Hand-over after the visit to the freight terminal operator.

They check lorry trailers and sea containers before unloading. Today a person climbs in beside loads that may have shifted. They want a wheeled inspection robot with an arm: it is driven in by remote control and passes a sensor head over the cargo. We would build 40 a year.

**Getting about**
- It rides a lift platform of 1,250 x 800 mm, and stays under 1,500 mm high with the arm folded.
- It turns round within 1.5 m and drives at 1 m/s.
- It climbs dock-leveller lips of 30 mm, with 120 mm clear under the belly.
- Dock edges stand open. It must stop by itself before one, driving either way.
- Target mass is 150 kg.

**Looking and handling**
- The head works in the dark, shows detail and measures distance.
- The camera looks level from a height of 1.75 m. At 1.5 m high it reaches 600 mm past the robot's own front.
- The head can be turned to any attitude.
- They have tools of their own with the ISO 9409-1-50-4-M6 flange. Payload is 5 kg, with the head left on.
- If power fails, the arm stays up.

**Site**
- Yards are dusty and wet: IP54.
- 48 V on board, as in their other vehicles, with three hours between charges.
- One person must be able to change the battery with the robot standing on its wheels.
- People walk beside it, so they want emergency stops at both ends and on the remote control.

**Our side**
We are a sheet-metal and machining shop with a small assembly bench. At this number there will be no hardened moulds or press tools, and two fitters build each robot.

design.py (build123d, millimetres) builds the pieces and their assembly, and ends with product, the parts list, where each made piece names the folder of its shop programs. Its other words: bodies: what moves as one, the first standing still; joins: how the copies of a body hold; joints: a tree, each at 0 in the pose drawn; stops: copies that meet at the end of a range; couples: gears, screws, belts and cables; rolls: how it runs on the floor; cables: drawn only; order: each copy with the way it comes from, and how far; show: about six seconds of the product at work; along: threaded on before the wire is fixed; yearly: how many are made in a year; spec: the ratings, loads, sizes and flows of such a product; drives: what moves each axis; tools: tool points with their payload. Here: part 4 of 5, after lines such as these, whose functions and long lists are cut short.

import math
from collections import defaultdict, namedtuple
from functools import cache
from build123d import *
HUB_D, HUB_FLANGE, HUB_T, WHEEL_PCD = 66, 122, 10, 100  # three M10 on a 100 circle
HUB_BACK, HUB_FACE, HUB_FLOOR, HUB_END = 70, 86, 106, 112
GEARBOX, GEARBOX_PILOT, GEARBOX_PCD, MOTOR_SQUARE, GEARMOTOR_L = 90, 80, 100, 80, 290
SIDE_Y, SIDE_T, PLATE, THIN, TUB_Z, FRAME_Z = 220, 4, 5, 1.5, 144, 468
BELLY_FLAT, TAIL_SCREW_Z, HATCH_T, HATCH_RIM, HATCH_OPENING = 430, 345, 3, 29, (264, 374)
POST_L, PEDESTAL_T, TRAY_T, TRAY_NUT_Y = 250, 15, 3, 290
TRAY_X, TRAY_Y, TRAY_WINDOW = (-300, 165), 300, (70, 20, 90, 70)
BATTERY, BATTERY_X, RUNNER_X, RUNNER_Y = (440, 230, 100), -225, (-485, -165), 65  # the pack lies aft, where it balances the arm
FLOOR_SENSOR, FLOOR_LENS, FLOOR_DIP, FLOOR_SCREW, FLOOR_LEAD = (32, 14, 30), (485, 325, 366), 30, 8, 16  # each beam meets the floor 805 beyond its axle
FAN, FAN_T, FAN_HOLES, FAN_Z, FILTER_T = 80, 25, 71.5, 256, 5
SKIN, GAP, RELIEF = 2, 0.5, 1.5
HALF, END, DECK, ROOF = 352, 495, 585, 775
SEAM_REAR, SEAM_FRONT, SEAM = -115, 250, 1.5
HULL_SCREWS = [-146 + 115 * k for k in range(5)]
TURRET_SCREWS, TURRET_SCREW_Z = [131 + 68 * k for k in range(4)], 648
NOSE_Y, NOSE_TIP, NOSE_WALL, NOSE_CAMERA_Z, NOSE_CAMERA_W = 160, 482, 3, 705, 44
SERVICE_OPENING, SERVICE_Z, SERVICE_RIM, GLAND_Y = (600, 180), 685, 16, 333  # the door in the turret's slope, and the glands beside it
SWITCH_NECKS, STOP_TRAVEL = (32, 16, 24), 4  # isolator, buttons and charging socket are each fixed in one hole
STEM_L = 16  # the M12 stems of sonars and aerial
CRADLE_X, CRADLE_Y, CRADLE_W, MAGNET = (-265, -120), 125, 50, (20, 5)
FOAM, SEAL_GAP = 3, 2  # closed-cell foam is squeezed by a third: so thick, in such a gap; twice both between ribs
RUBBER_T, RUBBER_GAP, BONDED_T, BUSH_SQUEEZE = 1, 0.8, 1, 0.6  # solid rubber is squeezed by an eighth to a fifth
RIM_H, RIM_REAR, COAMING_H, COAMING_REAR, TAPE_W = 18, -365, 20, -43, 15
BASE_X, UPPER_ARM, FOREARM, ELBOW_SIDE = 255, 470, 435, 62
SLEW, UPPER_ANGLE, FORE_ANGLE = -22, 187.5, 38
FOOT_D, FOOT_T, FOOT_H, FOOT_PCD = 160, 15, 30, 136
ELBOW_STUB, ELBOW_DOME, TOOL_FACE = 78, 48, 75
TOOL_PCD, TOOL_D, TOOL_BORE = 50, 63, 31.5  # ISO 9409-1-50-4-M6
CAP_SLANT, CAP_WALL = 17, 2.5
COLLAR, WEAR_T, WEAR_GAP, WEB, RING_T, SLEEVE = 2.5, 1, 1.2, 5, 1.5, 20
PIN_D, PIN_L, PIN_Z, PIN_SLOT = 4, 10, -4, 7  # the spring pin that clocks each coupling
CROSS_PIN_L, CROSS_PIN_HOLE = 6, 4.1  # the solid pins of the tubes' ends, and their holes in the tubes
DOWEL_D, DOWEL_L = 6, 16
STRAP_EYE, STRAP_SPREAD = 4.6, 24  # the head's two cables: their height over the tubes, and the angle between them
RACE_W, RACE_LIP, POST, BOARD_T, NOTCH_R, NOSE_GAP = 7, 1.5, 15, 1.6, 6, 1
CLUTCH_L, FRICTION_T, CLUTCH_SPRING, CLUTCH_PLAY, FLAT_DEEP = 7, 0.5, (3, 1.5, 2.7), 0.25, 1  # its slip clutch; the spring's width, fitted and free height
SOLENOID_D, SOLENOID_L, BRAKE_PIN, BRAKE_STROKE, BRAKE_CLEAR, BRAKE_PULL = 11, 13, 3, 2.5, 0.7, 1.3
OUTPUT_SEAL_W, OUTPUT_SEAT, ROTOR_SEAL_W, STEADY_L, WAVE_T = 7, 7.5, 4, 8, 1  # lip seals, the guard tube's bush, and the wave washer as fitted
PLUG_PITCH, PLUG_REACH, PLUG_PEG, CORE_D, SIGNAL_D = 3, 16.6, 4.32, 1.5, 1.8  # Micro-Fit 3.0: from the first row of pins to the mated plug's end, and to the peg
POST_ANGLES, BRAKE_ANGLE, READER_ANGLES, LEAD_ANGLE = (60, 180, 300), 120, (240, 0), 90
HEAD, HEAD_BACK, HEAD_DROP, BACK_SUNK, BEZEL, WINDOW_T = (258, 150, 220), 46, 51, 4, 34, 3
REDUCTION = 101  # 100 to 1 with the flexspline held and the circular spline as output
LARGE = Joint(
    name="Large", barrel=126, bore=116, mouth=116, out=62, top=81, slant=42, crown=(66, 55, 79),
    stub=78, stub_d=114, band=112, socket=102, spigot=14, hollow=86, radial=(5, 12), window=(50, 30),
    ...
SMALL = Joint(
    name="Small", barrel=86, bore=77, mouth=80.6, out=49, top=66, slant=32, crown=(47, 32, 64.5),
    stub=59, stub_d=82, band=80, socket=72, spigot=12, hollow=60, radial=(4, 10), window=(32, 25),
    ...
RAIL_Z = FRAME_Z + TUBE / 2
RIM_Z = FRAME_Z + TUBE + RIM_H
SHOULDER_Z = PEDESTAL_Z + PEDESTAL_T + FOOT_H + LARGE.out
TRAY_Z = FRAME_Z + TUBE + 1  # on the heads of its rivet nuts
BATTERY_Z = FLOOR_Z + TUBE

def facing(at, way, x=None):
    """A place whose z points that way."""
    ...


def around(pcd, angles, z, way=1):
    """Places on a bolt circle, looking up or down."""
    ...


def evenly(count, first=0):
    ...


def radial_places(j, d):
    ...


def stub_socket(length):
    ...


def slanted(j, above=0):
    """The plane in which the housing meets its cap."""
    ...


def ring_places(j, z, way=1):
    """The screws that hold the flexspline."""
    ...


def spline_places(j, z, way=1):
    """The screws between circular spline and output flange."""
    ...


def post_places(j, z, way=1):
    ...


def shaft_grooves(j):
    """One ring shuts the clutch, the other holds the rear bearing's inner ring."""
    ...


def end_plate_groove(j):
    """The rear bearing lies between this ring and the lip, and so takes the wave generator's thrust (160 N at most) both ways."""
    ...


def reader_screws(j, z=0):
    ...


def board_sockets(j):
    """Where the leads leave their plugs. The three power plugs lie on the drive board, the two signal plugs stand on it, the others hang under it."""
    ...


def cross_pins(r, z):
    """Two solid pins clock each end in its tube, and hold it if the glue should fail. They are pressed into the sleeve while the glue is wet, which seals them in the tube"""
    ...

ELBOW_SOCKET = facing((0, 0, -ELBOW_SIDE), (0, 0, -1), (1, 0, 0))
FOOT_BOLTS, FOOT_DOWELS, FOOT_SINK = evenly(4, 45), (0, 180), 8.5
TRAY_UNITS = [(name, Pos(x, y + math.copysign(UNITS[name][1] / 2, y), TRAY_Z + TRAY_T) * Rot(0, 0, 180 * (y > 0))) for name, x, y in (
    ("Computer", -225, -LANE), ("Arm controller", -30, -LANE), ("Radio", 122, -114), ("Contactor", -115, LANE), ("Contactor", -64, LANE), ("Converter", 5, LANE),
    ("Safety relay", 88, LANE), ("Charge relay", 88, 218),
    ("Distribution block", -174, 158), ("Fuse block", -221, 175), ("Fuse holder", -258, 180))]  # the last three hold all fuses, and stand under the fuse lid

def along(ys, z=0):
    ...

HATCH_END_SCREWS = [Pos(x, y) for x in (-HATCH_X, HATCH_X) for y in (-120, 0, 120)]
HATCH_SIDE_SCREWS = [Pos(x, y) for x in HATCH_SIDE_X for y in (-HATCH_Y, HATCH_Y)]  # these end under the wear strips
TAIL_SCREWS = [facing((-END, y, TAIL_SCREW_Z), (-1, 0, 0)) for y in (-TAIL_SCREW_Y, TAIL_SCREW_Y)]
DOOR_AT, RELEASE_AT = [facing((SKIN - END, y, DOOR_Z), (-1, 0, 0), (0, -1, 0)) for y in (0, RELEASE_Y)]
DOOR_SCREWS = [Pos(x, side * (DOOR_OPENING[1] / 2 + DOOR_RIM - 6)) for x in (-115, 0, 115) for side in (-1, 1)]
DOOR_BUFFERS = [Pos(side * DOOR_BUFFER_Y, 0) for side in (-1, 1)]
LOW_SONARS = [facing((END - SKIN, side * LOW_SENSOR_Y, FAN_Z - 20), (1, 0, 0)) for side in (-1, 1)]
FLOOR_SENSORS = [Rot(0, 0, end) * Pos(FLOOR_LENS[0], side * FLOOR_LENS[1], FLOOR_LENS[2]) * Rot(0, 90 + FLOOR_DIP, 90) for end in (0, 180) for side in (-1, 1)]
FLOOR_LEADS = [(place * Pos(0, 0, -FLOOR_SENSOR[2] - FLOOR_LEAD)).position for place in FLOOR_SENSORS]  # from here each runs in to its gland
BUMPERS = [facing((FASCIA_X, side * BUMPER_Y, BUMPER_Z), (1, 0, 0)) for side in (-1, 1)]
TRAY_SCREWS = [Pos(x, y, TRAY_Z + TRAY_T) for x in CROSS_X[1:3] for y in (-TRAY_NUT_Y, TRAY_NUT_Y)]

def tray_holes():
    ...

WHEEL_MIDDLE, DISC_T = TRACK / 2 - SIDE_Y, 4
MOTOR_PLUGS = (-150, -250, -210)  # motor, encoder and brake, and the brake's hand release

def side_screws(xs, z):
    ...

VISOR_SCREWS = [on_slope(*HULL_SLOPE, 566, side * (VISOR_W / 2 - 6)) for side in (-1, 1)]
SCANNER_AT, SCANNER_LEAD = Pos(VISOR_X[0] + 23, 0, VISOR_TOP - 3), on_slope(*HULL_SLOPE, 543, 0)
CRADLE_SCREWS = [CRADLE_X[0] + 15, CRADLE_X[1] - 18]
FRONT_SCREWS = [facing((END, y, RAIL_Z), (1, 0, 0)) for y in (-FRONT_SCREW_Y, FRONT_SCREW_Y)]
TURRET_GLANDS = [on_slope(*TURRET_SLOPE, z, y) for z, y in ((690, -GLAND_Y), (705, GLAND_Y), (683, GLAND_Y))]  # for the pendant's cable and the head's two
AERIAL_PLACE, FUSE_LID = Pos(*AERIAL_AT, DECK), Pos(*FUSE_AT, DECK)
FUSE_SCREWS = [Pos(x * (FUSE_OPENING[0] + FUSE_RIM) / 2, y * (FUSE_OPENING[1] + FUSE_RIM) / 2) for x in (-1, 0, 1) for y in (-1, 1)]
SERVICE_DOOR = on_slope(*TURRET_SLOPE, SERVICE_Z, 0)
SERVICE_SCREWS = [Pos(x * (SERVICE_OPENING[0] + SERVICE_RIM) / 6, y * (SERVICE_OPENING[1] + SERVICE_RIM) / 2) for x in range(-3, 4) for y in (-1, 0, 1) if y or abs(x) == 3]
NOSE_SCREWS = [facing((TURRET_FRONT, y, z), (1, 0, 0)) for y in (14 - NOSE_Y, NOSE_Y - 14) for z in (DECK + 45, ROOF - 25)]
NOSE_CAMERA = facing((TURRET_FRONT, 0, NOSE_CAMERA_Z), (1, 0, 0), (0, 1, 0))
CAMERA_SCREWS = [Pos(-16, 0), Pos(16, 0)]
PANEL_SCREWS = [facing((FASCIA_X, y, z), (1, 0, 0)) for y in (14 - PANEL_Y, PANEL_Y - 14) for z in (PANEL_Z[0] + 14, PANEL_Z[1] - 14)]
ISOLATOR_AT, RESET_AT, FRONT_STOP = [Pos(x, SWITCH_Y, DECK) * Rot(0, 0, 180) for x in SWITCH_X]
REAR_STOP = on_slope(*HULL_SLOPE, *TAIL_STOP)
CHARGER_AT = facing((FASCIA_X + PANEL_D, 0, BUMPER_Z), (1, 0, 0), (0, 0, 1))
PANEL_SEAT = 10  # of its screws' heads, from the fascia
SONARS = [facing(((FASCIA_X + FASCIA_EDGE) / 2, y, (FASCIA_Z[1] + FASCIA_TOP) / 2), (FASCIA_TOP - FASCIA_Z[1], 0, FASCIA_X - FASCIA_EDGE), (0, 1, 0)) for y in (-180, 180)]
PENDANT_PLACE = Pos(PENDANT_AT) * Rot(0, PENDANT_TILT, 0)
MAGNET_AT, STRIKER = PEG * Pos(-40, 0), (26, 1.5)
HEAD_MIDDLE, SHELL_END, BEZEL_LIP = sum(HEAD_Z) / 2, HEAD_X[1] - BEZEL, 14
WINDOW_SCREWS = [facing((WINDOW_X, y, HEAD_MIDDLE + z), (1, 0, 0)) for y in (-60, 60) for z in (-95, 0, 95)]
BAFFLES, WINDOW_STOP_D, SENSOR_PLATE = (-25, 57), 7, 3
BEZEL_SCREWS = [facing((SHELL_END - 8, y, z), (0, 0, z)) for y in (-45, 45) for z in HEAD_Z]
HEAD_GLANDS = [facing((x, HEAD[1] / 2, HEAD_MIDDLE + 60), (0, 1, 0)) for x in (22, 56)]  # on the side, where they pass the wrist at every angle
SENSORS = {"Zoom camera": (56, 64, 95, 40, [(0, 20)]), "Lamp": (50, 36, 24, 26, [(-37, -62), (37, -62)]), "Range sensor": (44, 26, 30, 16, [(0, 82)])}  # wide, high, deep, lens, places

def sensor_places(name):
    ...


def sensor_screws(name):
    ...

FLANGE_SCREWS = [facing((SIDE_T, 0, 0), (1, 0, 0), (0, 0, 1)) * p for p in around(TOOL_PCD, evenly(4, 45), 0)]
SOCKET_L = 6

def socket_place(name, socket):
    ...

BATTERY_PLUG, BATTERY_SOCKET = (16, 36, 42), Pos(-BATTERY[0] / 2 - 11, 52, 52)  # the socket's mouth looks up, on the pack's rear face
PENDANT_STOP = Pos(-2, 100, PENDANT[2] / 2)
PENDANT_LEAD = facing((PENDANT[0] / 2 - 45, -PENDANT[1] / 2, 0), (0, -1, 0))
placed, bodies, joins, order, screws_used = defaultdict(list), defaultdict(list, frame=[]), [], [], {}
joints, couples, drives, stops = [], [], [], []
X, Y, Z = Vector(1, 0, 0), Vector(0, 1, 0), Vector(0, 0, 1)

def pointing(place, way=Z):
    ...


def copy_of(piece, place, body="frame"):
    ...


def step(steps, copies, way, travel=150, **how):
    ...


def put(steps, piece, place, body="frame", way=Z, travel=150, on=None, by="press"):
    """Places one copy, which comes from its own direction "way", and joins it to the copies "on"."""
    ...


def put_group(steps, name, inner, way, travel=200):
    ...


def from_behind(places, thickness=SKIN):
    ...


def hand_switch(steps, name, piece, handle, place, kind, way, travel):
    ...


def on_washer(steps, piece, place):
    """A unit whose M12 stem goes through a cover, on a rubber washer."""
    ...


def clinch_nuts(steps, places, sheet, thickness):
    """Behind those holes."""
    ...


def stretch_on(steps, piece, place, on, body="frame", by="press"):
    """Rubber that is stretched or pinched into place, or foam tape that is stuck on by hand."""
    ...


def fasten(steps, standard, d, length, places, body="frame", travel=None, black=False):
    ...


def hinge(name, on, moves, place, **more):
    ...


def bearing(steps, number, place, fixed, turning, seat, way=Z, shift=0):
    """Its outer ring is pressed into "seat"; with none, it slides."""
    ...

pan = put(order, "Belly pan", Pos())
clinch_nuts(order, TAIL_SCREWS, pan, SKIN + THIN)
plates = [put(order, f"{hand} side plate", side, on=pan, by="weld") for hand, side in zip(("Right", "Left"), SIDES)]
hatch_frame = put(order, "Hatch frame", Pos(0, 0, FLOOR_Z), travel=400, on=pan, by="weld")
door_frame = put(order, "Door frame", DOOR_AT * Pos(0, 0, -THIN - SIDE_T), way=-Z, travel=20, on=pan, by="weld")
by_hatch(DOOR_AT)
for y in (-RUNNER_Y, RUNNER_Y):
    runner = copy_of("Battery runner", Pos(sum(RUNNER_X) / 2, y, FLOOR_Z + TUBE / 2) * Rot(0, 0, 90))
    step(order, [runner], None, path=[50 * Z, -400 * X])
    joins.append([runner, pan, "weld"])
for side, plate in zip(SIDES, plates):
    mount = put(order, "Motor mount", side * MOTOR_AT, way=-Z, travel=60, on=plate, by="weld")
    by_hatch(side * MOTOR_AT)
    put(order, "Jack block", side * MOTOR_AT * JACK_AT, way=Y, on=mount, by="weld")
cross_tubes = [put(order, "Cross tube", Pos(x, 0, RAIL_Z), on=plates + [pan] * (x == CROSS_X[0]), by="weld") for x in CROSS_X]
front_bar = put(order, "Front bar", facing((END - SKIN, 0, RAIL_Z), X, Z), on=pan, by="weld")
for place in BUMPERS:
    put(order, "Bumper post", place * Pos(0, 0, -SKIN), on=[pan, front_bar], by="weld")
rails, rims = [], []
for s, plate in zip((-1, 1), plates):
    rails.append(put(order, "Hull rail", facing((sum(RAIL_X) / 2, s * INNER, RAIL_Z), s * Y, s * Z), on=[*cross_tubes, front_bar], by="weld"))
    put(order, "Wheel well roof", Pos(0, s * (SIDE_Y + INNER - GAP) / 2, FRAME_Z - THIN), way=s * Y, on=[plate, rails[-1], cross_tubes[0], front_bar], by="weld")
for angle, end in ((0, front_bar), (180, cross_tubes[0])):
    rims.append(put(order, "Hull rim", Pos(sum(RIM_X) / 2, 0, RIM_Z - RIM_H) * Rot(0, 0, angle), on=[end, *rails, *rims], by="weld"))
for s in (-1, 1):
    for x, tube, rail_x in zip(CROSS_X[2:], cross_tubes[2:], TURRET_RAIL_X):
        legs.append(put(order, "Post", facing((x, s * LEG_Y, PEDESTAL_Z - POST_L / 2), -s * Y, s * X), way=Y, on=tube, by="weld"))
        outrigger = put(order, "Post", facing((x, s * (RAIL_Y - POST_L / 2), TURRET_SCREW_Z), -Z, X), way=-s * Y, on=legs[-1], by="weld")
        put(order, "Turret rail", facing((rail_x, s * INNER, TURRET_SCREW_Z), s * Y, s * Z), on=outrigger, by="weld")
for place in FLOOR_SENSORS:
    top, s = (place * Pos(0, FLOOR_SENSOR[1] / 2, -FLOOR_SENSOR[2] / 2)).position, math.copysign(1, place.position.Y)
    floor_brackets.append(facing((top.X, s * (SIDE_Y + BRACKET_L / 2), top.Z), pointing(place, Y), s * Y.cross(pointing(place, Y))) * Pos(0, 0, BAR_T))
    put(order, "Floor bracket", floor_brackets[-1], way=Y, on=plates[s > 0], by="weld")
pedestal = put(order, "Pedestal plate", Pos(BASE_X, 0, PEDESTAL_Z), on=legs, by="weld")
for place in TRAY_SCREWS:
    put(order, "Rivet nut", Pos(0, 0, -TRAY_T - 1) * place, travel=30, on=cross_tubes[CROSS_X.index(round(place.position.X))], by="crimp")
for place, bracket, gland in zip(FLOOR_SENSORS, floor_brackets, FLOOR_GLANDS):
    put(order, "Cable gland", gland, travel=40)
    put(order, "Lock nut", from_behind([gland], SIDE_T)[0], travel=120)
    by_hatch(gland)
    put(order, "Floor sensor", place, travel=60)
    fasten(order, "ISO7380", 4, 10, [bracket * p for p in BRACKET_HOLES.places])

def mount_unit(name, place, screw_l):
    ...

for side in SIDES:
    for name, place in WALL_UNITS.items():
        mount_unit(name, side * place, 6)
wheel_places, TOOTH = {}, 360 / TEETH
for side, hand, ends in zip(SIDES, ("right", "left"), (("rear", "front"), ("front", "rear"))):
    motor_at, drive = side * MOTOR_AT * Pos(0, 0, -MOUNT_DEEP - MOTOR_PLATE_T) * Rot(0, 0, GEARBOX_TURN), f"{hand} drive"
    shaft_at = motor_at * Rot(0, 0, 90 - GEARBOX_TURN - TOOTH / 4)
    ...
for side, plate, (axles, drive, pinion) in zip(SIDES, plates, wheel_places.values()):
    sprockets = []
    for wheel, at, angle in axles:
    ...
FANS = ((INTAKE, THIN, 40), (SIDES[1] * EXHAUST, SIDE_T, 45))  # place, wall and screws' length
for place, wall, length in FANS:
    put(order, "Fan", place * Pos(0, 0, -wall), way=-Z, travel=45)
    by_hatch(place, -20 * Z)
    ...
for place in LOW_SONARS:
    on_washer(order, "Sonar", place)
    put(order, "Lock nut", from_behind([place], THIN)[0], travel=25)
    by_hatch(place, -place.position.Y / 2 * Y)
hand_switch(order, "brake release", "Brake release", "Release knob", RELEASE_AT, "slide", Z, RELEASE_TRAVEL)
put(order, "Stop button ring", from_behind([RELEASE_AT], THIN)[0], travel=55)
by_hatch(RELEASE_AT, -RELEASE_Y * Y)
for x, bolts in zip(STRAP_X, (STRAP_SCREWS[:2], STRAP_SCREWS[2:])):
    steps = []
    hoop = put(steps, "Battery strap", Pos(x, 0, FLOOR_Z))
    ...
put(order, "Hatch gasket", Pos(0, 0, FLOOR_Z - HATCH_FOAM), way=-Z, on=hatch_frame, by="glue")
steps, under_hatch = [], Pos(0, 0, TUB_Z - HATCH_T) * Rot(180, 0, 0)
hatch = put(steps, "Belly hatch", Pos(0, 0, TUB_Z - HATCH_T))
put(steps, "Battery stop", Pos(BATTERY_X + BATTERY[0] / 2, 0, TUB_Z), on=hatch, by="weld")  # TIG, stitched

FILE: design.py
for length, places in ((10, HATCH_END_SCREWS), (8, HATCH_SIDE_SCREWS)):
    fasten(order, "ISO7380", 4, length, [under_hatch * p for p in places])
BATTERY_AT = Pos(BATTERY_X, 0, BATTERY_Z)
battery = put(order, "Battery", BATTERY_AT, way=-X, travel=550)
step(order, [copy_of("Battery plug", BATTERY_AT * BATTERY_SOCKET)], None, path=[16 * Z, -22 * X, -45 * Z, -80 * X])
joins.append(["Battery plug-1", battery, "press"])  # the grip of its sprung contacts
put(order, "Door gasket", DOOR_AT * Pos(0, 0, -THIN), on=door_frame, by="glue")
steps = []
put(steps, "Battery door", DOOR_AT)
for place in DOOR_BUFFERS:
    put(steps, "Door buffer", DOOR_AT * place, way=-Z)
    put(steps, "Bonded seal M6", DOOR_AT * place * Pos(0, 0, HATCH_T))
    fasten(steps, "ISO7380", 6, 10, [DOOR_AT * place * Pos(0, 0, HATCH_T + BONDED_T)])
put_group(order, "battery door", steps, -X)
fasten(order, "ISO7380", 4, 10, [DOOR_AT * p * Pos(0, 0, HATCH_T) for p in DOOR_SCREWS])
steps = []
tray = put(steps, "Equipment tray", Pos())
clinch_nuts(steps, tray_holes()[0].places, tray, TRAY_T)
stretch_on(steps, "Window edging", Pos(*TRAY_WINDOW[:2], TRAY_Z), tray)
order.append({"group": "tray", "steps": steps})
step(order, ["@tray"], None, path=[(RIM_H + 4) * Z, -700 * X])
fasten(order, "ISO7380", 5, 16, TRAY_SCREWS)
for name, place in TRAY_UNITS:
    mount_unit(name, place, 8)


# ---------------------------------------------------------------- covers
def through_panel(steps, piece, place, body="frame", thickness=SKIN):
    put(steps, piece, place, body, travel=40)
    put(steps, "Lock nut", from_behind([place], thickness)[0], body, travel=25)


def stop_button(steps, name, place):
    hand_switch(steps, name, "Stop button", "Stop mushroom", place, "slide", -Z, STOP_TRAVEL)
    put(steps, "Stop button ring", from_behind([place])[0], travel=350)


def screwed_lid(piece, seal, place, screws):
    put(order, seal, place)
    put(order, piece, place * Pos(0, 0, RUBBER_GAP))
    fasten(order, "ISO7380", 4, 8, [place * p * Pos(0, 0, RUBBER_GAP + SKIN) for p in screws])


def rib_places(kind, x):
    """One rib spans the body; the others come in pairs."""
    return [Pos(x, 0) * Rot(0, 0, angle) for angle in ((0,) if kind == "Hood" else (0, 180))]


def weld_ribs(steps, cover, kind, seam, side):
    """Into the cover on that side of a seam. Ribs and coamings are TIG-welded tight all along, on the side away from the foam, in short back-stepped runs that keep the skin flat."""
    return [put(steps, f"{kind} rib", place, way=-pointing(place, X) * side, travel=40, on=cover, by="weld") for place in rib_places(kind, seam + side * (SEAL_GAP + PLATE / 2))]


def stick_gaskets(steps, kind, seam, ribs):
    for place, on in zip(rib_places(kind, seam), ribs):
        stretch_on(steps, f"{kind} gasket", place, on, by="glue")


stretch_on(order, "Hull tape", Pos(), rims, by="glue")
steps = []
hood = put(steps, "Middle hood", Pos())
upstand = put(steps, "Rear coaming", Pos(), on=hood, by="weld")
seams = [(kind, seam, weld_ribs(steps, hood, kind, seam, side)) for kind, seam, side in (("Hood", SEAM_REAR, 1), ("Corner", SEAM_FRONT, -1))]
for seam in seams:
    stick_gaskets(steps, *seam)
stretch_on(steps, "Rear coaming tape", Pos(), upstand, by="glue")
put_group(order, "middle hood", steps, -X, 800)
steps = []
fascia = put(steps, "Fascia", Pos())
clinch_nuts(steps, PANEL_SCREWS, fascia, SKIN)
hood = put(steps, "Front hood", Pos(), way=-X, travel=300, on=fascia, by="weld")  # TIG
upstand = put(steps, "Front coaming", Pos(), on=hood, by="weld")
weld_ribs(steps, hood, "Corner", SEAM_FRONT, 1)
stretch_on(steps, "Front coaming tape", Pos(), upstand, by="glue")
for place in SONARS:
    on_washer(steps, "Sonar", place)
    step(steps, [copy_of("Lock nut", from_behind([place])[0])], None, path=[pointing(place) * -15, -60 * X])
put(steps, "Panel gasket", Pos(), way=X, on=fascia, by="glue")
inner = []
put(inner, "Front panel", Pos())
put(inner, "Charging socket", CHARGER_AT)
put(inner, "Charging socket ring", from_behind([CHARGER_AT], NOSE_WALL)[0])
put_group(steps, "front panel", inner, X)
fasten(steps, "ISO7380", 4, 16, [p * Pos(0, 0, PANEL_SEAT) for p in PANEL_SCREWS], black=True)
stop_button(steps, "front stop", FRONT_STOP)
put_group(order, "front hood", steps, X, 400)
for place in BUMPERS:
    put(order, "Bumper", place, travel=40)
steps, inner = [], []
hood = put(steps, "Rear hood", Pos())
weld_ribs(steps, hood, "Hood", SEAM_REAR, -1)
put(steps, "Panel bush", SCANNER_LEAD * Rot(180, 0, 0), travel=30, on=hood)
clinch_nuts(steps, [FUSE_LID * p for p in FUSE_SCREWS], hood, SKIN)
stop_button(steps, "rear stop", REAR_STOP)
hand_switch(steps, "isolator", "Isolator", "Isolator knob", ISOLATOR_AT, "hinge", Z, 90)
put(steps, "Reset button", RESET_AT)
for piece, place in zip(("Isolator ring", "Stop button ring"), from_behind([ISOLATOR_AT, RESET_AT])):
    put(steps, piece, place, travel=350)
on_washer(steps, "Aerial", AERIAL_PLACE)
put(steps, "Lock nut", from_behind([AERIAL_PLACE])[0], travel=25)
put(inner, "Scanner hood", Pos())
put(inner, "Scanner", SCANNER_AT, way=-Z)
fasten(inner, "ISO7380", 4, 8, [SCANNER_AT * p for p in along((-12, 12), 3)])
put_group(steps, "scanner", inner, Z)
magnets = []
for y in (-CRADLE_Y, CRADLE_Y):
    cradle = put(steps, "Pendant cradle", Pos(0, y))
    magnets.append(put(steps, "Magnet", Pos(0, y) * PENDANT_PLACE * MAGNET_AT * Pos(0, 0, -MAGNET[1]), travel=30, on=cradle, by="glue"))
fasten(steps, "TAPPING", 3.5, 9.5, from_behind(VISOR_SCREWS + [Pos(x, y, DECK) for x in CRADLE_SCREWS for y in (-CRADLE_Y, CRADLE_Y)]))
put_group(order, "rear hood", steps, -X, 500)
fasten(order, "ISO7380", 4, 6, side_screws(HULL_SCREWS, RAIL_Z) + FRONT_SCREWS + TAIL_SCREWS, black=True)
screwed_lid("Fuse lid", "Fuse gasket", FUSE_LID, FUSE_SCREWS)

FOOT_AT = Pos(BASE_X, 0, SHOULDER_Z - LARGE.out)
for place in around(FOOT_PCD, FOOT_DOWELS, -FOOT_H - DOWEL_L / 2):
    put(order, "Dowel 6x16", FOOT_AT * place, travel=40, on=pedestal)
put(order, "Arm foot", FOOT_AT)
fasten(order, "ISO4762", 8, 20, [FOOT_AT * p for p in around(FOOT_PCD, FOOT_BOLTS, FOOT_T - FOOT_H - FOOT_SINK)])
stretch_on(order, "Foot seal", Pos(BASE_X, 0, ROOF - SKIN) * Rot(180, 0, 0), pedestal, by="glue")
steps = []
cover = put(steps, "Rear turret", Pos())
clinch_nuts(steps, [SERVICE_DOOR * p for p in SERVICE_SCREWS], cover, SKIN)
stick_gaskets(steps, "Turret", SEAM_FRONT, weld_ribs(steps, cover, "Turret", SEAM_FRONT, -1))
for place in TURRET_GLANDS:
    through_panel(steps, "Cable gland", place)
put_group(order, "rear turret", steps, Z, 300)
steps = []
cover = put(steps, "Front turret", Pos())
weld_ribs(steps, cover, "Turret", SEAM_FRONT, 1)
put(steps, "Camera gasket", NOSE_CAMERA)
put(steps, "Nose camera", NOSE_CAMERA * Pos(0, 0, RUBBER_GAP))
fasten(steps, "ISO7380", 4, 8, from_behind([NOSE_CAMERA * p for p in CAMERA_SCREWS]))
put(steps, "Nose", Pos(), way=X)
fasten(steps, "TAPPING", 3.5, 9.5, from_behind(NOSE_SCREWS))
put_group(order, "front turret", steps, Z, 300)
fasten(order, "ISO7380", 4, 6, side_screws(TURRET_SCREWS, TURRET_SCREW_Z), black=True)
screwed_lid("Service door", "Service gasket", SERVICE_DOOR, SERVICE_SCREWS)
strikers = [copy_of("Pendant striker", Pos(0, y) * PENDANT_PLACE * MAGNET_AT) for y in (-CRADLE_Y, CRADLE_Y)]
pendant = [copy_of("Pendant", PENDANT_PLACE), copy_of("Pendant screen", PENDANT_PLACE), copy_of("Pendant stop", PENDANT_PLACE * PENDANT_STOP)]
step(order, pendant + strikers, pointing(PENDANT_PLACE), 120)
joins += [[*pair, "magnet"] for pair in zip(strikers, magnets)]

tyres = []
for axles, *_ in wheel_places.values():
    for wheel, at, angle in axles:
        place = at * Rot(0, 0, angle)
        tyres.append([wheel, copy_of("Tyre", place * Pos(0, 0, WHEEL_MIDDLE), wheel)])
        step(order, [tyres[-1][1], copy_of("Rim", place * Pos(0, 0, WHEEL_MIDDLE), wheel)], pointing(at), 200)
        fasten(order, "ISO4762", 10, 16, [place * p for p in around(WHEEL_PCD, evenly(3), HUB_FACE + DISC_T)], wheel, travel=60)

# ---------------------------------------------------------------- the arm
ARM = Pos(BASE_X, 0, SHOULDER_Z) * Rot(0, 0, SLEW)
UPPER_WAY, FORE_WAY = [X.rotate(Axis.Y, -angle) for angle in (UPPER_ANGLE, FORE_ANGLE)]
OFFSET, WRIST_STEP = LARGE.stub + LARGE.out, SMALL.stub + SMALL.out
ELBOW = UPPER_WAY * UPPER_ARM + Y * (LARGE.out + ELBOW_SIDE - OFFSET)
WRIST = ELBOW + FORE_WAY * FOREARM
J1 = ARM * Rot(0, 0, -90)
J2 = ARM * facing(-OFFSET * Y, -Y, UPPER_WAY)
J3 = ARM * facing(UPPER_WAY * UPPER_ARM - OFFSET * Y, -Y, -UPPER_WAY)
J4 = ARM * facing(WRIST, Y, -FORE_WAY)
J5 = ARM * facing(WRIST - WRIST_STEP * Y, -Z, Y)
J6 = facing(J5.position + WRIST_STEP * Z, -X, -Z)
ELBOW_AT = ARM * facing(ELBOW, Y, FORE_WAY)
TOOL_AT = facing(J6.position + SMALL.out * X, -X, Z)
HEAD_AT = Pos(J6.position + TOOL_FACE * X)
arm = []  # it is built on the bench, and then lowered into its foot


def clocking_pin(steps, j, coupling, body, spigot):
    put(steps, "Spring pin", coupling * facing((j.band / 2 - 0.5 - PIN_L, 0, PIN_Z), X), body, travel=30, on=spigot)


def couple(steps, j, coupling, body, socket):
    """Six countersunk screws through the socket into the spigot, and the flat ring over them."""
    fasten(steps, "ISO10642", *j.radial, [coupling * p for p in radial_places(j, j.band - 0.6)], body)
    stretch_on(steps, f"{j.name} flat ring", coupling * Pos(0, 0, -j.spigot), socket, body)


def snap_ring(steps, at, cut, body):
    step(steps, [copy_of(f"Snap ring {cut.seat}", at * Pos(0, 0, cut.ring), body)], pointing(at, Z if cut.d < cut.seat else -Z), 30)


def build_joint(name, j, at, coupling, case, output, pose, limit, way, **more):
    """One joint with its housing on the body "case" and its flange on "output"; pose is its angle from the upright arm."""
    size, rotor, disc, pin, number = j.name, f"{name} rotor", f"{name} brake disc", f"{name} brake pin", {25: 6805, 20: 6804}[j.race[0]]
    high = lambda z: at * Pos(0, 0, z)
    cartridge, inner = [], []
    carrier = put(cartridge, f"{size} carrier", at, case)
    put(cartridge, f"{size} wave washer", high(j.floor - RACE_W - WAVE_T), case)
    races = [bearing(cartridge, number, high(j.floor - RACE_W), case, rotor, None)]
    stator = copy_of(f"{size} stator", high(j.stack), case)
    step(cartridge, [stator, copy_of(f"{size} windings", high(j.stack), case)], pointing(at), 80)
    joins.append([stator, carrier, "glue"])
    shaft = put(inner, f"{size} rotor shaft", at, rotor)
    put(inner, f"{size} steady bush", high(j.deck + 5 - STEADY_L), rotor, on=shaft)
    magnets = put(inner, f"{size} rotor", high(j.rotor), rotor, on=shaft, by="glue")
    clutch = [put(inner, f"{size} friction washer", high(j.shoulder), rotor), put(inner, f"{size} brake disc", high(j.star) * Rot(0, 0, BRAKE_ANGLE), disc)]
    for piece, z in (("friction washer", j.spring - FRICTION_T), ("clutch spring", j.spring), ("friction washer", j.spring + CLUTCH_SPRING[1])):
        put(inner, f"{size} {piece}", high(z), rotor)
    snap_ring(inner, at, shaft_grooves(j)[0], rotor)
    put_group(cartridge, rotor, inner, pointing(at))
    inner = []
    plate = put(inner, f"{size} end plate", at, case)
    races.append(bearing(inner, number, high(j.plate), case, rotor, plate, -Z))
    snap_ring(inner, at, end_plate_groove(j), case)
    put_group(cartridge, f"{name} end plate", inner, pointing(at))
    snap_ring(cartridge, at, shaft_grooves(j)[1], rotor)
    joins.extend([race, shaft, "press"] for race in races)
    step(cartridge, [copy_of("Standoff", at * p, case) for p in post_places(j, j.deck)], pointing(at), 40)
    brake_at = at * around(2 * j.brake_r, [BRAKE_ANGLE], j.deck)[0]
    solenoid = [copy_of("Brake solenoid", brake_at, case), copy_of("Brake pin", brake_at, pin)]
    step(cartridge, solenoid, pointing(at), 40)
    reducer = [copy_of(f"{size} flexspline", at, case), copy_of(f"{size} circular spline", coupling, output), copy_of(f"{size} wave generator", high(j.spline + 2), rotor)]
    step(cartridge, reducer, pointing(at, -Z), 80)
    joins.append([reducer[2], shaft, "press"])

    steps, inner = [], []
    shell = put(steps, f"{size} housing", at, case)
    put_group(steps, f"{name} cartridge", cartridge, pointing(at, -Z))
    fasten(steps, "ISO4762", j.screw, j.long, [at * p for p in ring_places(j, j.back - j.ring_l, -1)], case, travel=60)
    put(steps, f"{size} output seal", high(j.end + OUTPUT_SEAT - OUTPUT_SEAL_W), case, way=-Z, on=shell)
    flange = put(inner, f"{size} output flange", coupling, output)
    guard = put(inner, f"{size} guard tube", coupling, output, way=-Z, on=flange, by="glue")
    put(inner, f"{size} rotor seal", coupling * Pos(0, 0, WEB - ROTOR_SEAL_W), output, on=flange)
    put(inner, f"{size} wear ring", coupling * Pos(0, 0, COLLAR), output)
    clocking_pin(inner, j, coupling, output, flange)
    put_group(steps, f"{name} output", inner, pointing(at, -Z))
    fasten(steps, "ISO4762", j.screw, j.short, [coupling * p for p in spline_places(j, 0, -1)], output, travel=40)
    put(steps, f"{size} speed ring", high(j.deck + 1), rotor, on=shaft, by="glue")
    put(steps, f"{size} angle ring", high(j.deck + 7), output, on=guard, by="glue")
    for kind, angle in zip(("speed", "angle"), READER_ANGLES):
        put(steps, f"{size} {kind} reader", high(j.deck) * Rot(0, 0, angle), case)
        fasten(steps, "ISO4762", 3, 8, [high(j.deck) * Rot(0, 0, angle) * p for p in reader_screws(j, 3)], case, travel=60)
    drive = put(steps, f"{size} board", high(j.board), case)
    stretch_on(steps, f"{size} lead bush", high(j.board), drive, case)
    step(steps, [copy_of("Standoff", at * p, case) for p in post_places(j, j.board + BOARD_T)], pointing(at), 40)
    step(steps, [copy_of(f"{size} gasket", at * slanted(j).location, case)], pointing(at), 100)
    put(steps, f"{size} cap", at, case)
    fasten(steps, "ISO4762", 3, 8, [at * p for p in post_places(j, j.post_top + 2)], case, travel=40)
    put_group(arm, name, steps, way)

    carried = case in [joint["moves"] for joint in joints]  # else the housing itself is what turns
    hinge(name, *((case, output) if carried else (output, case)), at, range=[-limit - pose, limit - pose], **more)
    hinge(rotor, case, rotor, at)
    hinge(f"{name} slip clutch", rotor, disc, high(j.star), holds_by=clutch)
    joints.append({"name": pin, "type": "slide", "on": case, "moves": pin, "at": brake_at.position, "axis": pointing(at, -Z), "range": [0, BRAKE_STROKE]})
    stops.extend({"joint": pin, "at": end, "between": solenoid[::-1]} for end in (0, BRAKE_STROKE))
    couples.append({"follows": rotor, "drive": name, "ratio": REDUCTION if carried else -REDUCTION, "between": [reducer[2], reducer[carried]], "unit": True})
    drives.append({"joint": name, "by": [stator, magnets], "rated": j.rated, "peak": j.peak, "speed": j.speed, "brake": True})
    drives.append({"joint": pin, "by": solenoid, "rated": BRAKE_PULL, "peak": BRAKE_PULL, "speed": 200})
    return shell


STRAPS = {"Large": [(175, 0), (310, -45)], "Small": [(215, -55), (320, -25)]}  # along the link, and round it


def strap_place(j, distance, angle):
    link = facing(-OFFSET * Y, UPPER_WAY, UPPER_WAY.cross(Y)) * Rot(0, 0, angle) if j is LARGE else facing(ELBOW, FORE_WAY, FORE_WAY.cross(Y)) * Rot(0, 0, -angle)
    return ARM * link * Pos(0, 0, distance)


def build_tube(name, j, near, far, body, socket):
    """A tube with a flanged end bonded into each mouth, coupled at its near end."""
    steps = []
    tube = put(steps, name, near * Pos(0, 0, j.flare), body)
    for coupling in (near, far):
        end = put(steps, f"{j.name} tube end", coupling, body, way=-Z, on=tube, by="glue")
        clocking_pin(steps, j, coupling, body, end)
        for place in cross_pins(j.tube[0] / 2 - CROSS_PIN_L, j.flare + SLEEVE / 2):
            joins.append([put(steps, "Dowel 4x6", coupling * place, body, travel=30, on=end), tube, "glue"])
    put_group(arm, name, steps, pointing(near))
    couple(arm, j, near, body, socket)
    for strap_at in STRAPS[j.name]:
        loop = copy_of(f"{j.name} cable strap", strap_place(j, *strap_at), body)
        step(arm, [loop], None, in_place="tied")
        joins.append([loop, tube, "tie"])


STUBS = [at * stub_socket(j.stub) for at, j in ((J1, LARGE), (J2, LARGE), (J3, LARGE), (J4, SMALL), (J5, SMALL), (J6, SMALL))]
# Each joint has its whole range between its own two links. The base needs the arm raised first, and wrists 1 and 3 the head turned clear;
# at the ends of the shoulder's and the elbow's range the body is in the way. The controller stops short of it, which a range can't say
UPRIGHT = {"shoulder": 90 - UPPER_ANGLE, "elbow": UPPER_ANGLE - FORE_ANGLE}
shell = build_joint("base", LARGE, J1, FOOT_AT, "shoulder link", "frame", SLEW, 175, Z, after=UPRIGHT)
socket, shell = shell, build_joint("shoulder", LARGE, J2, STUBS[0], "upper arm", "shoulder link", UPPER_ANGLE - 90, 175, pointing(J2))
couple(arm, LARGE, STUBS[0], "shoulder link", socket)
build_tube("Upper tube", LARGE, STUBS[1], STUBS[2], "upper arm", shell)
shell = build_joint("elbow", LARGE, J3, ELBOW_AT * ELBOW_SOCKET, "upper arm", "forearm", FORE_ANGLE - UPPER_ANGLE, 160, pointing(J3, -X))
couple(arm, LARGE, STUBS[2], "upper arm", shell)
shell = put(arm, "Elbow", ELBOW_AT, "forearm")
couple(arm, LARGE, ELBOW_AT * ELBOW_SOCKET, "forearm", shell)
build_tube("Forearm tube", SMALL, ELBOW_AT * stub_socket(ELBOW_STUB), STUBS[3], "forearm", shell)
shell = build_joint("wrist 1", SMALL, J4, STUBS[4], "forearm", "wrist link 1", FORE_ANGLE - 90, 175, pointing(J4, -X), after=UPRIGHT | {"wrist 2": 90 - SLEW})
couple(arm, SMALL, STUBS[3], "forearm", shell)
shell = build_joint("wrist 2", SMALL, J5, STUBS[5], "wrist link 1", "wrist link 2", SLEW, 175, pointing(J5, -X))
couple(arm, SMALL, STUBS[4], "wrist link 1", shell)
shell = build_joint("wrist 3", SMALL, J6, TOOL_AT, "wrist link 2", "head", 0, 175, Z, after={"wrist 2": -SLEW})
couple(arm, SMALL, STUBS[5], "wrist link 2", shell)
shell = put(arm, "Tool flange", TOOL_AT, "head", way=-Z)
couple(arm, SMALL, TOOL_AT, "head", shell)
put(arm, "Dowel 6x16", HEAD_AT * facing((-DOWEL_L / 2, 0, TOOL_PCD / 2), X), "head", on=shell)
put_group(order, "arm", arm, Z, 300)
couple(order, LARGE, FOOT_AT, "frame", "Arm foot-1")

# ---------------------------------------------------------------- the head
steps = []
halves = [put(steps, "Left head shell", HEAD_AT, "head")]
walls = [put(steps, piece, HEAD_AT, "head", way=-Y, on=halves, by="weld") for piece in ("Head bulkhead", "Head back")]  # TIG
put(steps, "Right head shell", HEAD_AT * Pos(0, 0, 2 * HEAD_MIDDLE) * Rot(180, 0, 0), "head", way=Y, on=halves + walls, by="weld")
for place in HEAD_GLANDS:
    through_panel(steps, "Cable gland", HEAD_AT * place, "head", THIN)
put(steps, "Bulkhead bush", HEAD_AT * facing(Vector(), X), "head", travel=260, on=walls[0])
put_group(order, "head case", steps, X)
fasten(order, "ISO4762", 6, 16, [HEAD_AT * p for p in FLANGE_SCREWS], "head", travel=220)
steps = []
bezel = put(steps, "Head bezel", HEAD_AT, "head")
for name in SENSORS:
    for place in sensor_places(name):
        put(steps, name, HEAD_AT * place, "head", way=-Z)
        fasten(steps, "ISO4762", 3, 8, [HEAD_AT * place * p * Pos(0, 0, SENSOR_PLATE) for p in sensor_screws(name)], "head")
put(steps, "Window gasket", HEAD_AT, "head", way=X, on=bezel, by="glue")
put(steps, "Head window", HEAD_AT, "head", way=X)
fasten(steps, "TAPPING", 3.5, 9.5, [HEAD_AT * p * Pos(0, 0, WINDOW_T) for p in WINDOW_SCREWS], "head")
stretch_on(steps, "Bezel tape", HEAD_AT, bezel, "head", "glue")
put_group(order, "head front", steps, X)
fasten(order, "TAPPING", 3.5, 9.5, [HEAD_AT * p for p in BEZEL_SCREWS], "head")

# 48 V rail: battery (30 Ah, 80 A) > its plug > fuse (80 A) > isolator > two contactors in series > distribution block, in 10 mm2; the minus goes straight to the block.
#   The block feeds both wheel drivers (20 A, 30 A peak; fuses 30 A; 2 x 4 mm2) and the arm controller's power side (10 A, 20 A peak for a second; slow fuse 15 A; 2 x 2.5 mm2).
#   Its second bar is fed ahead of the contactors: converter (fuse 10 A; 2 x 1 mm2), and the arm's brake feed (fuse 2 A).
# Charging (15 A; 2.5 mm2): socket > charge relay > fuse (20 A) > the battery's side of the main fuse, so the pack charges with the isolator off, and all behind the isolator stays dead.
#   The charger closes that relay by the socket's pilot pins; without a charger the pins are dead. Any plug, live or not, opens the socket's switch in the stop circuit.
# 24 V rail, on during a stop: converter (10 A; 2 x 1.5 mm2) > fuse block > computer (fuse 4 A), safety relay with coils, wheel brakes and floor sensors (3 A),
#   the arm controller's logic with the pendant (3 A), each in 2 x 0.75 mm2; head (1 A); each fan (1 A; 2 x 0.25 mm2; the front one blows in, the side one out).
#   The computer feeds radio, nose camera, scanner and sonars, from ports that limit their current.
# Wheels: each driver has a motor cable (4 x 2.5 mm2), a cable for encoder and brake, a brake resistor, CAN from the computer,
#   and a lead from the safety relay, whose contacts carry both safe-torque-off channels and the only supply of the brake's coil (24 V, 0.5 A).
# Arm: loose, fine-stranded FEP cores with no jacket, which wind round each other as a joint turns, from the arm controller through every hollow shaft to the head's lamps.
#   48 V and 0 V each have three cores of 0.75 mm2, each on a Micro-Fit contact of its own (8.5 A; 3.3 A, 6.7 A peak); past the elbow two (7 A in all; 7.5 A each at the fuse's rating).
#   A lead of three twisted cores has CAN and the brake feed (48 V through the safety relay, 0.7 A at most), the only supply of every board's solenoid and gate drivers.
#   Each board drives its motor (large 10 A, 15 A peak, by an MR30 plug of 15 A, 30 A peak, and 1.5 mm2; small 4 A, 8 A peak) and its solenoid, and reads both encoders.
# Head: outside the arm, the red cable brings 24 V from the fuse block (2 x 1 mm2) and the black one Ethernet from the computer, to the zoom camera and the range sensor.
# Stop: the front, rear and pendant buttons, the radio's stop contacts (open too when its link is lost), the switches of brake release and charging socket,
#   and the computer's watchdog, which scanner and sonars trip, open the safety relay's two channels. It tells computer and arm controller, which ramp down;
#   0.6 s later, whatever they do, it drops both contactors, safe torque off and all brake supplies, so that no motor that generates can keep a brake open.
#   It closes again only when the reset button is pressed and let go, and both contactors' mirror contacts show them open.
#   The drivers' ramps are 0.25 g, and the computer allows only 0.3 m/s until the arm controller reports the arm folded.
# Dock's edge: each floor sensor has its own lead to the safety relay, which drops safe torque off and the wheel brakes at once when a range grows or an echo is lost.
#   From 1.26 m/s, 0.1 s of delay and 0.36 g take 350 of the 805 mm of warning (450 on a wet floor at 0.25 g). The drivers' safe direction outputs mute the trailing pair.
cables = []


def cable(d, *corners, finish="black rubber"):
    """A cable through corners, each a point on the frame or (body, point), with bends of over three diameters' radius."""
    corners = [(c[0], Vector(c[1])) if isinstance(c, tuple) and isinstance(c[0], str) else ("frame", Vector(c)) for c in corners]
    ways = [(b[1] - a[1]).normalized() for a, b in zip(corners, corners[1:])]
    through = [[*corners[0], ways[0]]]
    for (body, p), before, after in zip(corners[1:], ways, ways[1:]):
        back = 3.2 * d * math.tan(math.radians(before.get_angle(after)) / 2)
        through += [[body, p - before * back, before]] + [[body, p + after * back, after]] * (back > 0.01)
    cables.append({"d": d, "finish": finish, "through": through + [[*corners[-1], ways[-1]]]})


def point(place, x=0, y=0, z=0):
    return (place * Pos(x, y, z)).position


def plug(name, socket, copy=1):
    return placed[name][copy - 1] * socket_place(name, socket) * Pos(0, 0, SOCKET_L)


def lead(place, reach):
    """From a socket, straight out."""
    return [place.position, point(place, z=reach)]


def link(d, a, b, reach, **look):
    cable(d, *lead(a, reach), *lead(b, reach)[::-1], **look)


def down_lane(place, reach, x):
    """From a socket on the tray into the lane, and along it."""
    start = lead(place, reach)
    return [*start, Vector(x, start[1].Y, start[1].Z)]


def down_window(place, reach, x, z):
    """The same, and on down through the tray's window."""
    way = down_lane(place, reach, x)
    return [*way, Vector(x, way[-1].Y, z)]


def across_lane(d, a, b, y, **look):
    """Between two sockets on the tray, along that line of the lane."""
    cable(d, *lead(a, abs(a.position.Y - y)), *lead(b, abs(b.position.Y - y))[::-1], **look)


def up_behind_tray(y, socket):
    """From over the rear gearmotor up past the tray's edge, and along the lane to a socket."""
    end, x = socket.position, TRAY_X[0] - 25
    return [Vector(x, y, 435), Vector(x, y, end.Z), Vector(end.X, y, end.Z), end]


RED, GREY, BLUE = dict(finish="red rubber"), dict(finish="grey rubber"), dict(finish="blue rubber")
BLOCK, RELAY, FUSES = "Distribution block", "Safety relay", "Fuse block"
for y, socket, look in ((8, plug("Fuse holder", "in"), RED), (-8, plug(BLOCK, "minus"), {})):  # they hang free over the door, so that the plug lifts aside
    start = lead(BATTERY_AT * BATTERY_SOCKET * Pos(0, y, BATTERY_PLUG[2]), 100)
    cable(7, *start, Vector(-390, start[0].Y, 435), *up_behind_tray(start[0].Y, socket), **look)
terminals = [ISOLATOR_AT * facing((12.7, y, -42), X) for y in (8, -8)]
link(7, terminals[0], plug("Fuse holder", "out"), 28, **RED)
start, end = lead(terminals[1], 42), lead(plug("Contactor", "in"), 60)
cable(7, *start, Vector(start[1].X, end[1].Y, start[1].Z), *end[::-1], **RED)
terminal = point(CHARGER_AT, 11, 0, -40)
cable(8, *lead(plug("Charge relay", "socket"), 200), Vector(440, terminal.Y, 538), Vector(terminal.X, terminal.Y, 538), terminal)
end = lead(CHARGER_AT * facing((0, -11, -40), -Y), 25)
cable(4, *lead(plug(RELAY, "charger"), 260), Vector(440, end[1].Y, 530), Vector(end[1].X, end[1].Y, 530), *end[::-1], **GREY)
for pole, unit_name, y, look in (("plus", "Fuse holder", TRAY_Y + 4, RED), ("minus", BLOCK, TRAY_Y - 2, {})):
    start, end = lead(plug("Charge relay", pole), 80), plug(unit_name, "charger").position
    cable(4, *start, Vector(-100, y, end.Z), Vector(end.X, y, end.Z), end, **look)
for d, a, b, y, look in (
        (7, ("Contactor", "out"), ("Contactor", "in", 2), 48, RED), (7, ("Contactor", "out", 2), (BLOCK, "plus"), 32, RED), (7, ("Contactor", "tap"), (BLOCK, "tap"), 48, RED),
        (6, (BLOCK, "converter"), ("Converter", "in"), 38, {}), (8, (BLOCK, "arm"), ("Arm controller", "supply"), -40, {}), (4, (BLOCK, "brake feed"), (RELAY, "brake feed"), 20, {}),
        (7, ("Converter", "out"), (FUSES, "in"), 24, {}),
        (5, (FUSES, "computer"), ("Computer", "supply"), -30, {}), (5, (FUSES, "relay"), (RELAY, "supply"), 14, {}), (5, (FUSES, "arm"), ("Arm controller", "logic"), -52, {}),
        (3, (RELAY, "coil 1"), ("Contactor", "coil"), 52, GREY), (3, (RELAY, "coil 2"), ("Contactor", "coil", 2), 56, GREY),
        (3, (RELAY, "mirror 1"), ("Contactor", "mirror"), 60, GREY), (3, (RELAY, "mirror 2"), ("Contactor", "mirror", 2), 64, GREY),
        (5, (RELAY, "arm"), ("Arm controller", "stop"), -46, GREY), (4, (RELAY, "computer"), ("Computer", "safety"), -24, GREY), (4, (RELAY, "radio"), ("Radio", "stop"), -30, GREY),
        (4, ("Computer", "radio"), ("Radio", "computer"), -44, BLUE), (4, ("Computer", "arm"), ("Arm controller", "computer"), -58, BLUE)):
    across_lane(d, plug(*a), plug(*b), y, **look)
for name, place in (("front stop", FRONT_STOP), ("rear stop", REAR_STOP), ("reset", RESET_AT)):
    start, end = point(place, z=-36), plug(RELAY, name).position
    cable(4, start, point(place, z=(end.Z - place.position.Z) / pointing(place).Z), Vector(end.X, start.Y - 20, end.Z), end, **GREY)
start = lead(RELEASE_AT * Pos(0, 4, -45), -22)
cable(3, *start, Vector(start[1].X, start[1].Y, 410), Vector(-400, -10, 435), *up_behind_tray(-10, plug(RELAY, "release")), **GREY)
for k, (motor_at, (fan_at, wall, _)) in enumerate(zip(placed["Gearmotor"], FANS), 1):
    supply, safety, bus = [lead(plug("Wheel driver", socket, k), reach) for socket, reach in (("supply", 33), ("safety", 20), ("bus", 26))]
    cable(10, *down_window(plug(BLOCK, f"wheels {k}"), 166 - 22 * k, 50, supply[1].Z), *supply[::-1])
    cable(5, *down_window(plug(RELAY, f"wheels {k}"), 40 - 7 * k, 64, safety[1].Z), *safety[::-1], **GREY)
    cable(4, *down_window(plug("Computer", f"wheels {k}"), 66 + 6 * k, 90 + 8 * k, bus[1].Z), *bus[::-1], **BLUE)
    bosses = [motor_at * facing((MOTOR_SQUARE / 2 + 14, 0, z), X) for z in MOTOR_PLUGS]
    for socket, boss, d in zip(("motor", "encoder"), bosses, (10, 6)):
        link(d, plug("Wheel driver", socket, k), boss, 50)
    start, end = lead(RELEASE_AT * Pos(9 - 6 * k, -2, -45), -30), lead(bosses[2], 75)
    cable(5, *start, Vector(start[1].X, start[1].Y, 425), Vector(-380, -140, end[1].Z), Vector(-230, -140, end[1].Z), *end[::-1])  # the hand release's sheathed wire
    cable(5, plug("Wheel driver", "resistor", k).position, plug("Brake resistor", "lead", k).position)
    fan = lead(fan_at * Pos(39, -16, -wall - FAN_T), -35)
    cable(3, *down_window(plug(FUSES, f"fan {k}"), 121 + 4 * k, 30 + 4 * k, 445), Vector(fan[1].X, fan[1].Y, 445), *fan[::-1])
    cable(4, *down_lane(plug("Computer", f"sonar {k}"), 14 + 12 * k, 400), Vector(450, SONARS[k - 1].position.Y, RIM_Z + 12), *lead(SONARS[k - 1] * Pos(0, 0, RUBBER_GAP - STEM_L), -14)[::-1], **GREY)
stems = [place * Pos(0, 0, RUBBER_GAP - STEM_L) for place in LOW_SONARS]  # they share one bus
end = lead(stems[0], -65)
cable(4, *down_window(plug("Computer", "low sonars"), 90, 84, 425), Vector(end[1].X, end[1].Y, 425), *end[::-1], **GREY)
link(4, *stems, -40, **GREY)
for k, (place, corner) in enumerate(zip(FLOOR_SENSORS, FLOOR_LEADS), 1):  # down past the tray's front edge, and along under the cross tubes
    start, lane = lead(plug(RELAY, f"floor {k}"), 55), math.copysign(100, corner.Y)
    cable(4, *start, Vector(start[1].X, start[1].Y, 458), Vector(math.copysign(240, corner.X), lane, 458), Vector(math.copysign(380, corner.X), lane, 458),
          Vector(corner.X, lane, corner.Z), corner, point(place, z=-FLOOR_SENSOR[2]), **GREY)
start, end = point(AERIAL_PLACE, z=RUBBER_GAP - STEM_L), plug("Radio", "aerial").position
cable(4, start, Vector(start.X, start.Y, end.Z), Vector(end.X, start.Y, end.Z), end)
cable(4, *down_lane(plug("Computer", "nose"), 48, 300), *lead(NOSE_CAMERA * Pos(0, 0, RUBBER_GAP), -80)[::-1], **BLUE)
cable(4, *lead(plug("Computer", "scanner"), 74), *lead(SCANNER_AT * Pos(0, 0, -39), -38)[::-1], **BLUE)

# The pendant's cable is 4 m long, so that it is worked from outside the arm's reach. It is stowed in a flat coil between the cradles
rise, gland, end = lead(plug("Arm controller", "pendant"), 30), TURRET_GLANDS[0], lead(PENDANT_PLACE * PENDANT_LEAD * Pos(0, 0, 10), 45)
coil = [Vector(-205, 0, DECK + 3.5) + Vector(92 - 0.9 * k, 0).rotate(Axis.Z, 45 * k + 22.5) for k in range(56)]

cable(6, *rise, rise[1] + 60 * Z, point(gland, z=-50), point(gland, z=45), point(gland, y=70, z=45), point(gland, y=105, z=6), Vector(-92, -262, DECK + 3.5), Vector(-92, -80, DECK + 3.5),
      *coil, Vector(-150, -25, DECK + 11), Vector(-105, -60, DECK + 11), Vector(-105, -150, DECK + 5), Vector(-135, -180, DECK + 5), Vector(-135, end[1].Y, DECK + 8), *end[::-1])

# The head's two cables are strapped along the arm. A loop across the turret's slope gives base and shoulder their range, and they go round the outside of the folded elbow.
# The wrists' slack lies beside the head: a coiled length, drawn as a plain loop
SLACK_Y = -290  # where the loop turns back
camera_back = HEAD_AT * sensor_places("Zoom camera")[0] * Pos(0, 0, -SENSORS["Zoom camera"][2])


def head_cable(k, d, source, **look):
    """In the straps' eye number k."""
    rise, gland, inlet, apart = down_lane(source, abs(source.position.Y) - 22, 30 - 30 * k), TURRET_GLANDS[1 + k], HEAD_GLANDS[k], 8 * k
    eye = lambda j, distance, angle, out=0: ("upper arm" if j is LARGE else "forearm", point(strap_place(j, distance, angle) * Rot(0, 0, k * STRAP_SPREAD), x=j.tube[0] / 2 + STRAP_EYE + out))
    round_elbow = [("forearm", point(ARM * Pos(ELBOW + X.rotate(Axis.Y, -angle) * (LARGE.stub_d / 2 + 7 + apart) - 40 * Y))) for angle in range(285, 80, -40)]
    back, side, top = inlet.position.X - 63, HEAD[1] / 2 + 50 + apart, inlet.position.Z
    wrist_loop = [(-105 - apart, 20, apart - 80), (-90 - apart, side - 25, apart - 20), (190, side - 25, apart - 20), (190, side, top - 42), (back, side, top - 42), (back, side, top)]
    cable(d, *rise, rise[-1] + 90 * Z, point(gland, z=-50), point(gland, z=50), point(gland, 65 - GLAND_Y, 10, 22), point(gland, SLACK_Y - GLAND_Y, 30, 18), Vector(95, SLACK_Y - 30 - apart, 775 - apart),
          *[eye(LARGE, *p) for p in ((125, 0), (200, 0), (240, -22, 2), (285, -45), (352, -45))], *round_elbow,
          *[eye(SMALL, *p) for p in ((130, -50, 6), (190, -55), (238, -55), (268, -40, 2), (298, -25), (350, -25))],
          *[("head", p) for p in (*[point(HEAD_AT, *p) for p in wrist_loop], *[point(HEAD_AT * inlet, z=z) for z in (50 + apart, -45)], *lead(camera_back * Pos(2 * apart, 0), -45)[::-1])], **look)


head_cable(0, 5.5, plug(FUSES, "head"), finish="#7a2c34 rubber")
head_cable(1, 6, plug("Computer", "head"))
backs = {name: [HEAD_AT * p * Pos(0, 0, -SENSORS[name][2]) for p in sensor_places(name)] for name in SENSORS}
for a, b, reach in ((backs["Lamp"][0] * Pos(0, 8), backs["Lamp"][1] * Pos(0, 8), (-14, -14)), (camera_back * Pos(0, 22), backs["Range sensor"][0], (-14, -79))):
    cable(3, *[("head", p) for p in lead(a, reach[0]) + lead(b, reach[1])[::-1]])

ARM_JOINTS = [(LARGE, J1, "shoulder link"), (LARGE, J2, "upper arm"), (LARGE, J3, "upper arm"), (SMALL, J4, "forearm"), (SMALL, J5, "wrist link 1"), (SMALL, J6, "wrist link 2")]
IN_PLUG = Vector(PLUG_PITCH - PLUG_REACH, 0, 3.7)  # the cores are drawn on to their contacts, without the plug's shell


def in_joint(number, *points):
    _, at, body = ARM_JOINTS[number - 1]
    return [(body, point(at, *p)) for p in points]


def abreast(way, offset, closer):
    """The corners of one core beside that way: it leaves its plug at that offset, and lies closer in after the first bend."""
    way = [Vector(p) for p in way]
    runs, corners = [(b - a).normalized() for a, b in zip(way, way[1:])], [way[0] + offset]
    for k, (corner, before, after) in enumerate(zip(way[1:], runs, runs[1:] + runs[-1:])):
        mitre = offset - before * (offset.dot(after) / (1 + before.dot(after)))
        corners.append(corner + mitre * (closer if k else 1))
        offset = mitre - after * mitre.dot(after)
    return corners


def harness(number, power, signals):
    """The signal lead, and then the power cores, plus and minus by turns."""
    count = ARM_JOINTS[number - 1][0].cores
    pins = [Vector(0, k - (count - 1) / 2, row) * PLUG_PITCH for k in range(count) for row in (-0.5, 0.5)]
    return [in_joint(number, *way) for way in (signals, *[abreast(power, pin, (CORE_D + 0.1) / PLUG_PITCH) for pin in pins])]


def by_hollow(number):
    """From the board in a slack loop under the cap, through the bush to which the cores are tied, and loose down the guard tube."""
    j = ARM_JOINTS[number - 1][0]
    top, loop, beside_them = (j.board + BOARD_T) * Z, j.top - 2 * CAP_WALL, Vector(-2.5, 0)
    power, signals = [board_sockets(j)[name] + top for name in ("hollow", "hollow signals")]
    return harness(number, [power + IN_PLUG, (0, power.Y, top.Z + IN_PLUG.Z), (0, power.Y, loop), (0, 0, loop), (0, 0, 0)],
                   [signals + 2 * Z, signals + 14 * Z, beside_them + top + 14 * Z, beside_them])


def by_stub(number):
    """From the board down beside the motor, and out through the window."""
    j = ARM_JOINTS[number - 1][0]
    top = j.board + BOARD_T
    power, signals = [board_sockets(j)[name] + top * Z for name in ("stub", "stub signals")]
    return harness(number, [power + IN_PLUG, (j.wire_r, power.Y, top + IN_PLUG.Z), (j.wire_r, power.Y, 0), (j.stub, -1, 0)],
                   [signals + 2 * Z, signals + 14 * Z, (j.wire_r, 3, top + 14), (j.wire_r, 3, 0), (j.stub, 2.5, 0)])


def loose_cores(one_end, other_end):
    for k, (a, b) in enumerate(zip(one_end, other_end)):
        cable(CORE_D if k else SIGNAL_D, *a, *b[::-1], **(RED if k % 2 else {} if k else GREY))


BUNDLE = [Vector(0, 0, CORE_D + 0.2).rotate(Axis.Y, angle) for angle in evenly(6)]  # round the signal lead
to_arm = [*down_lane(plug("Arm controller", "arm"), 74, BASE_X), FOOT_AT.position]
to_lamps = [*lead(backs["Lamp"][0] * Pos(0, -6), -40), point(HEAD_AT, x=60)]
loose_cores([abreast(to_arm, offset, 1) for offset in (Vector(), *BUNDLE)], by_hollow(1))
loose_cores(by_stub(1), by_hollow(2))
loose_cores(by_stub(2), by_stub(3))
loose_cores([[*way, ("forearm", way[-1][1] + ELBOW_AT.position - J3.position)] for way in by_hollow(3)], by_stub(4))
for number in (4, 5):
    loose_cores(by_hollow(number), by_stub(number + 1))
loose_cores(by_hollow(6), [[("head", p) for p in abreast(to_lamps, offset.rotate(Axis.Z, 90), 1)] for offset in (Vector(), *BUNDLE)])
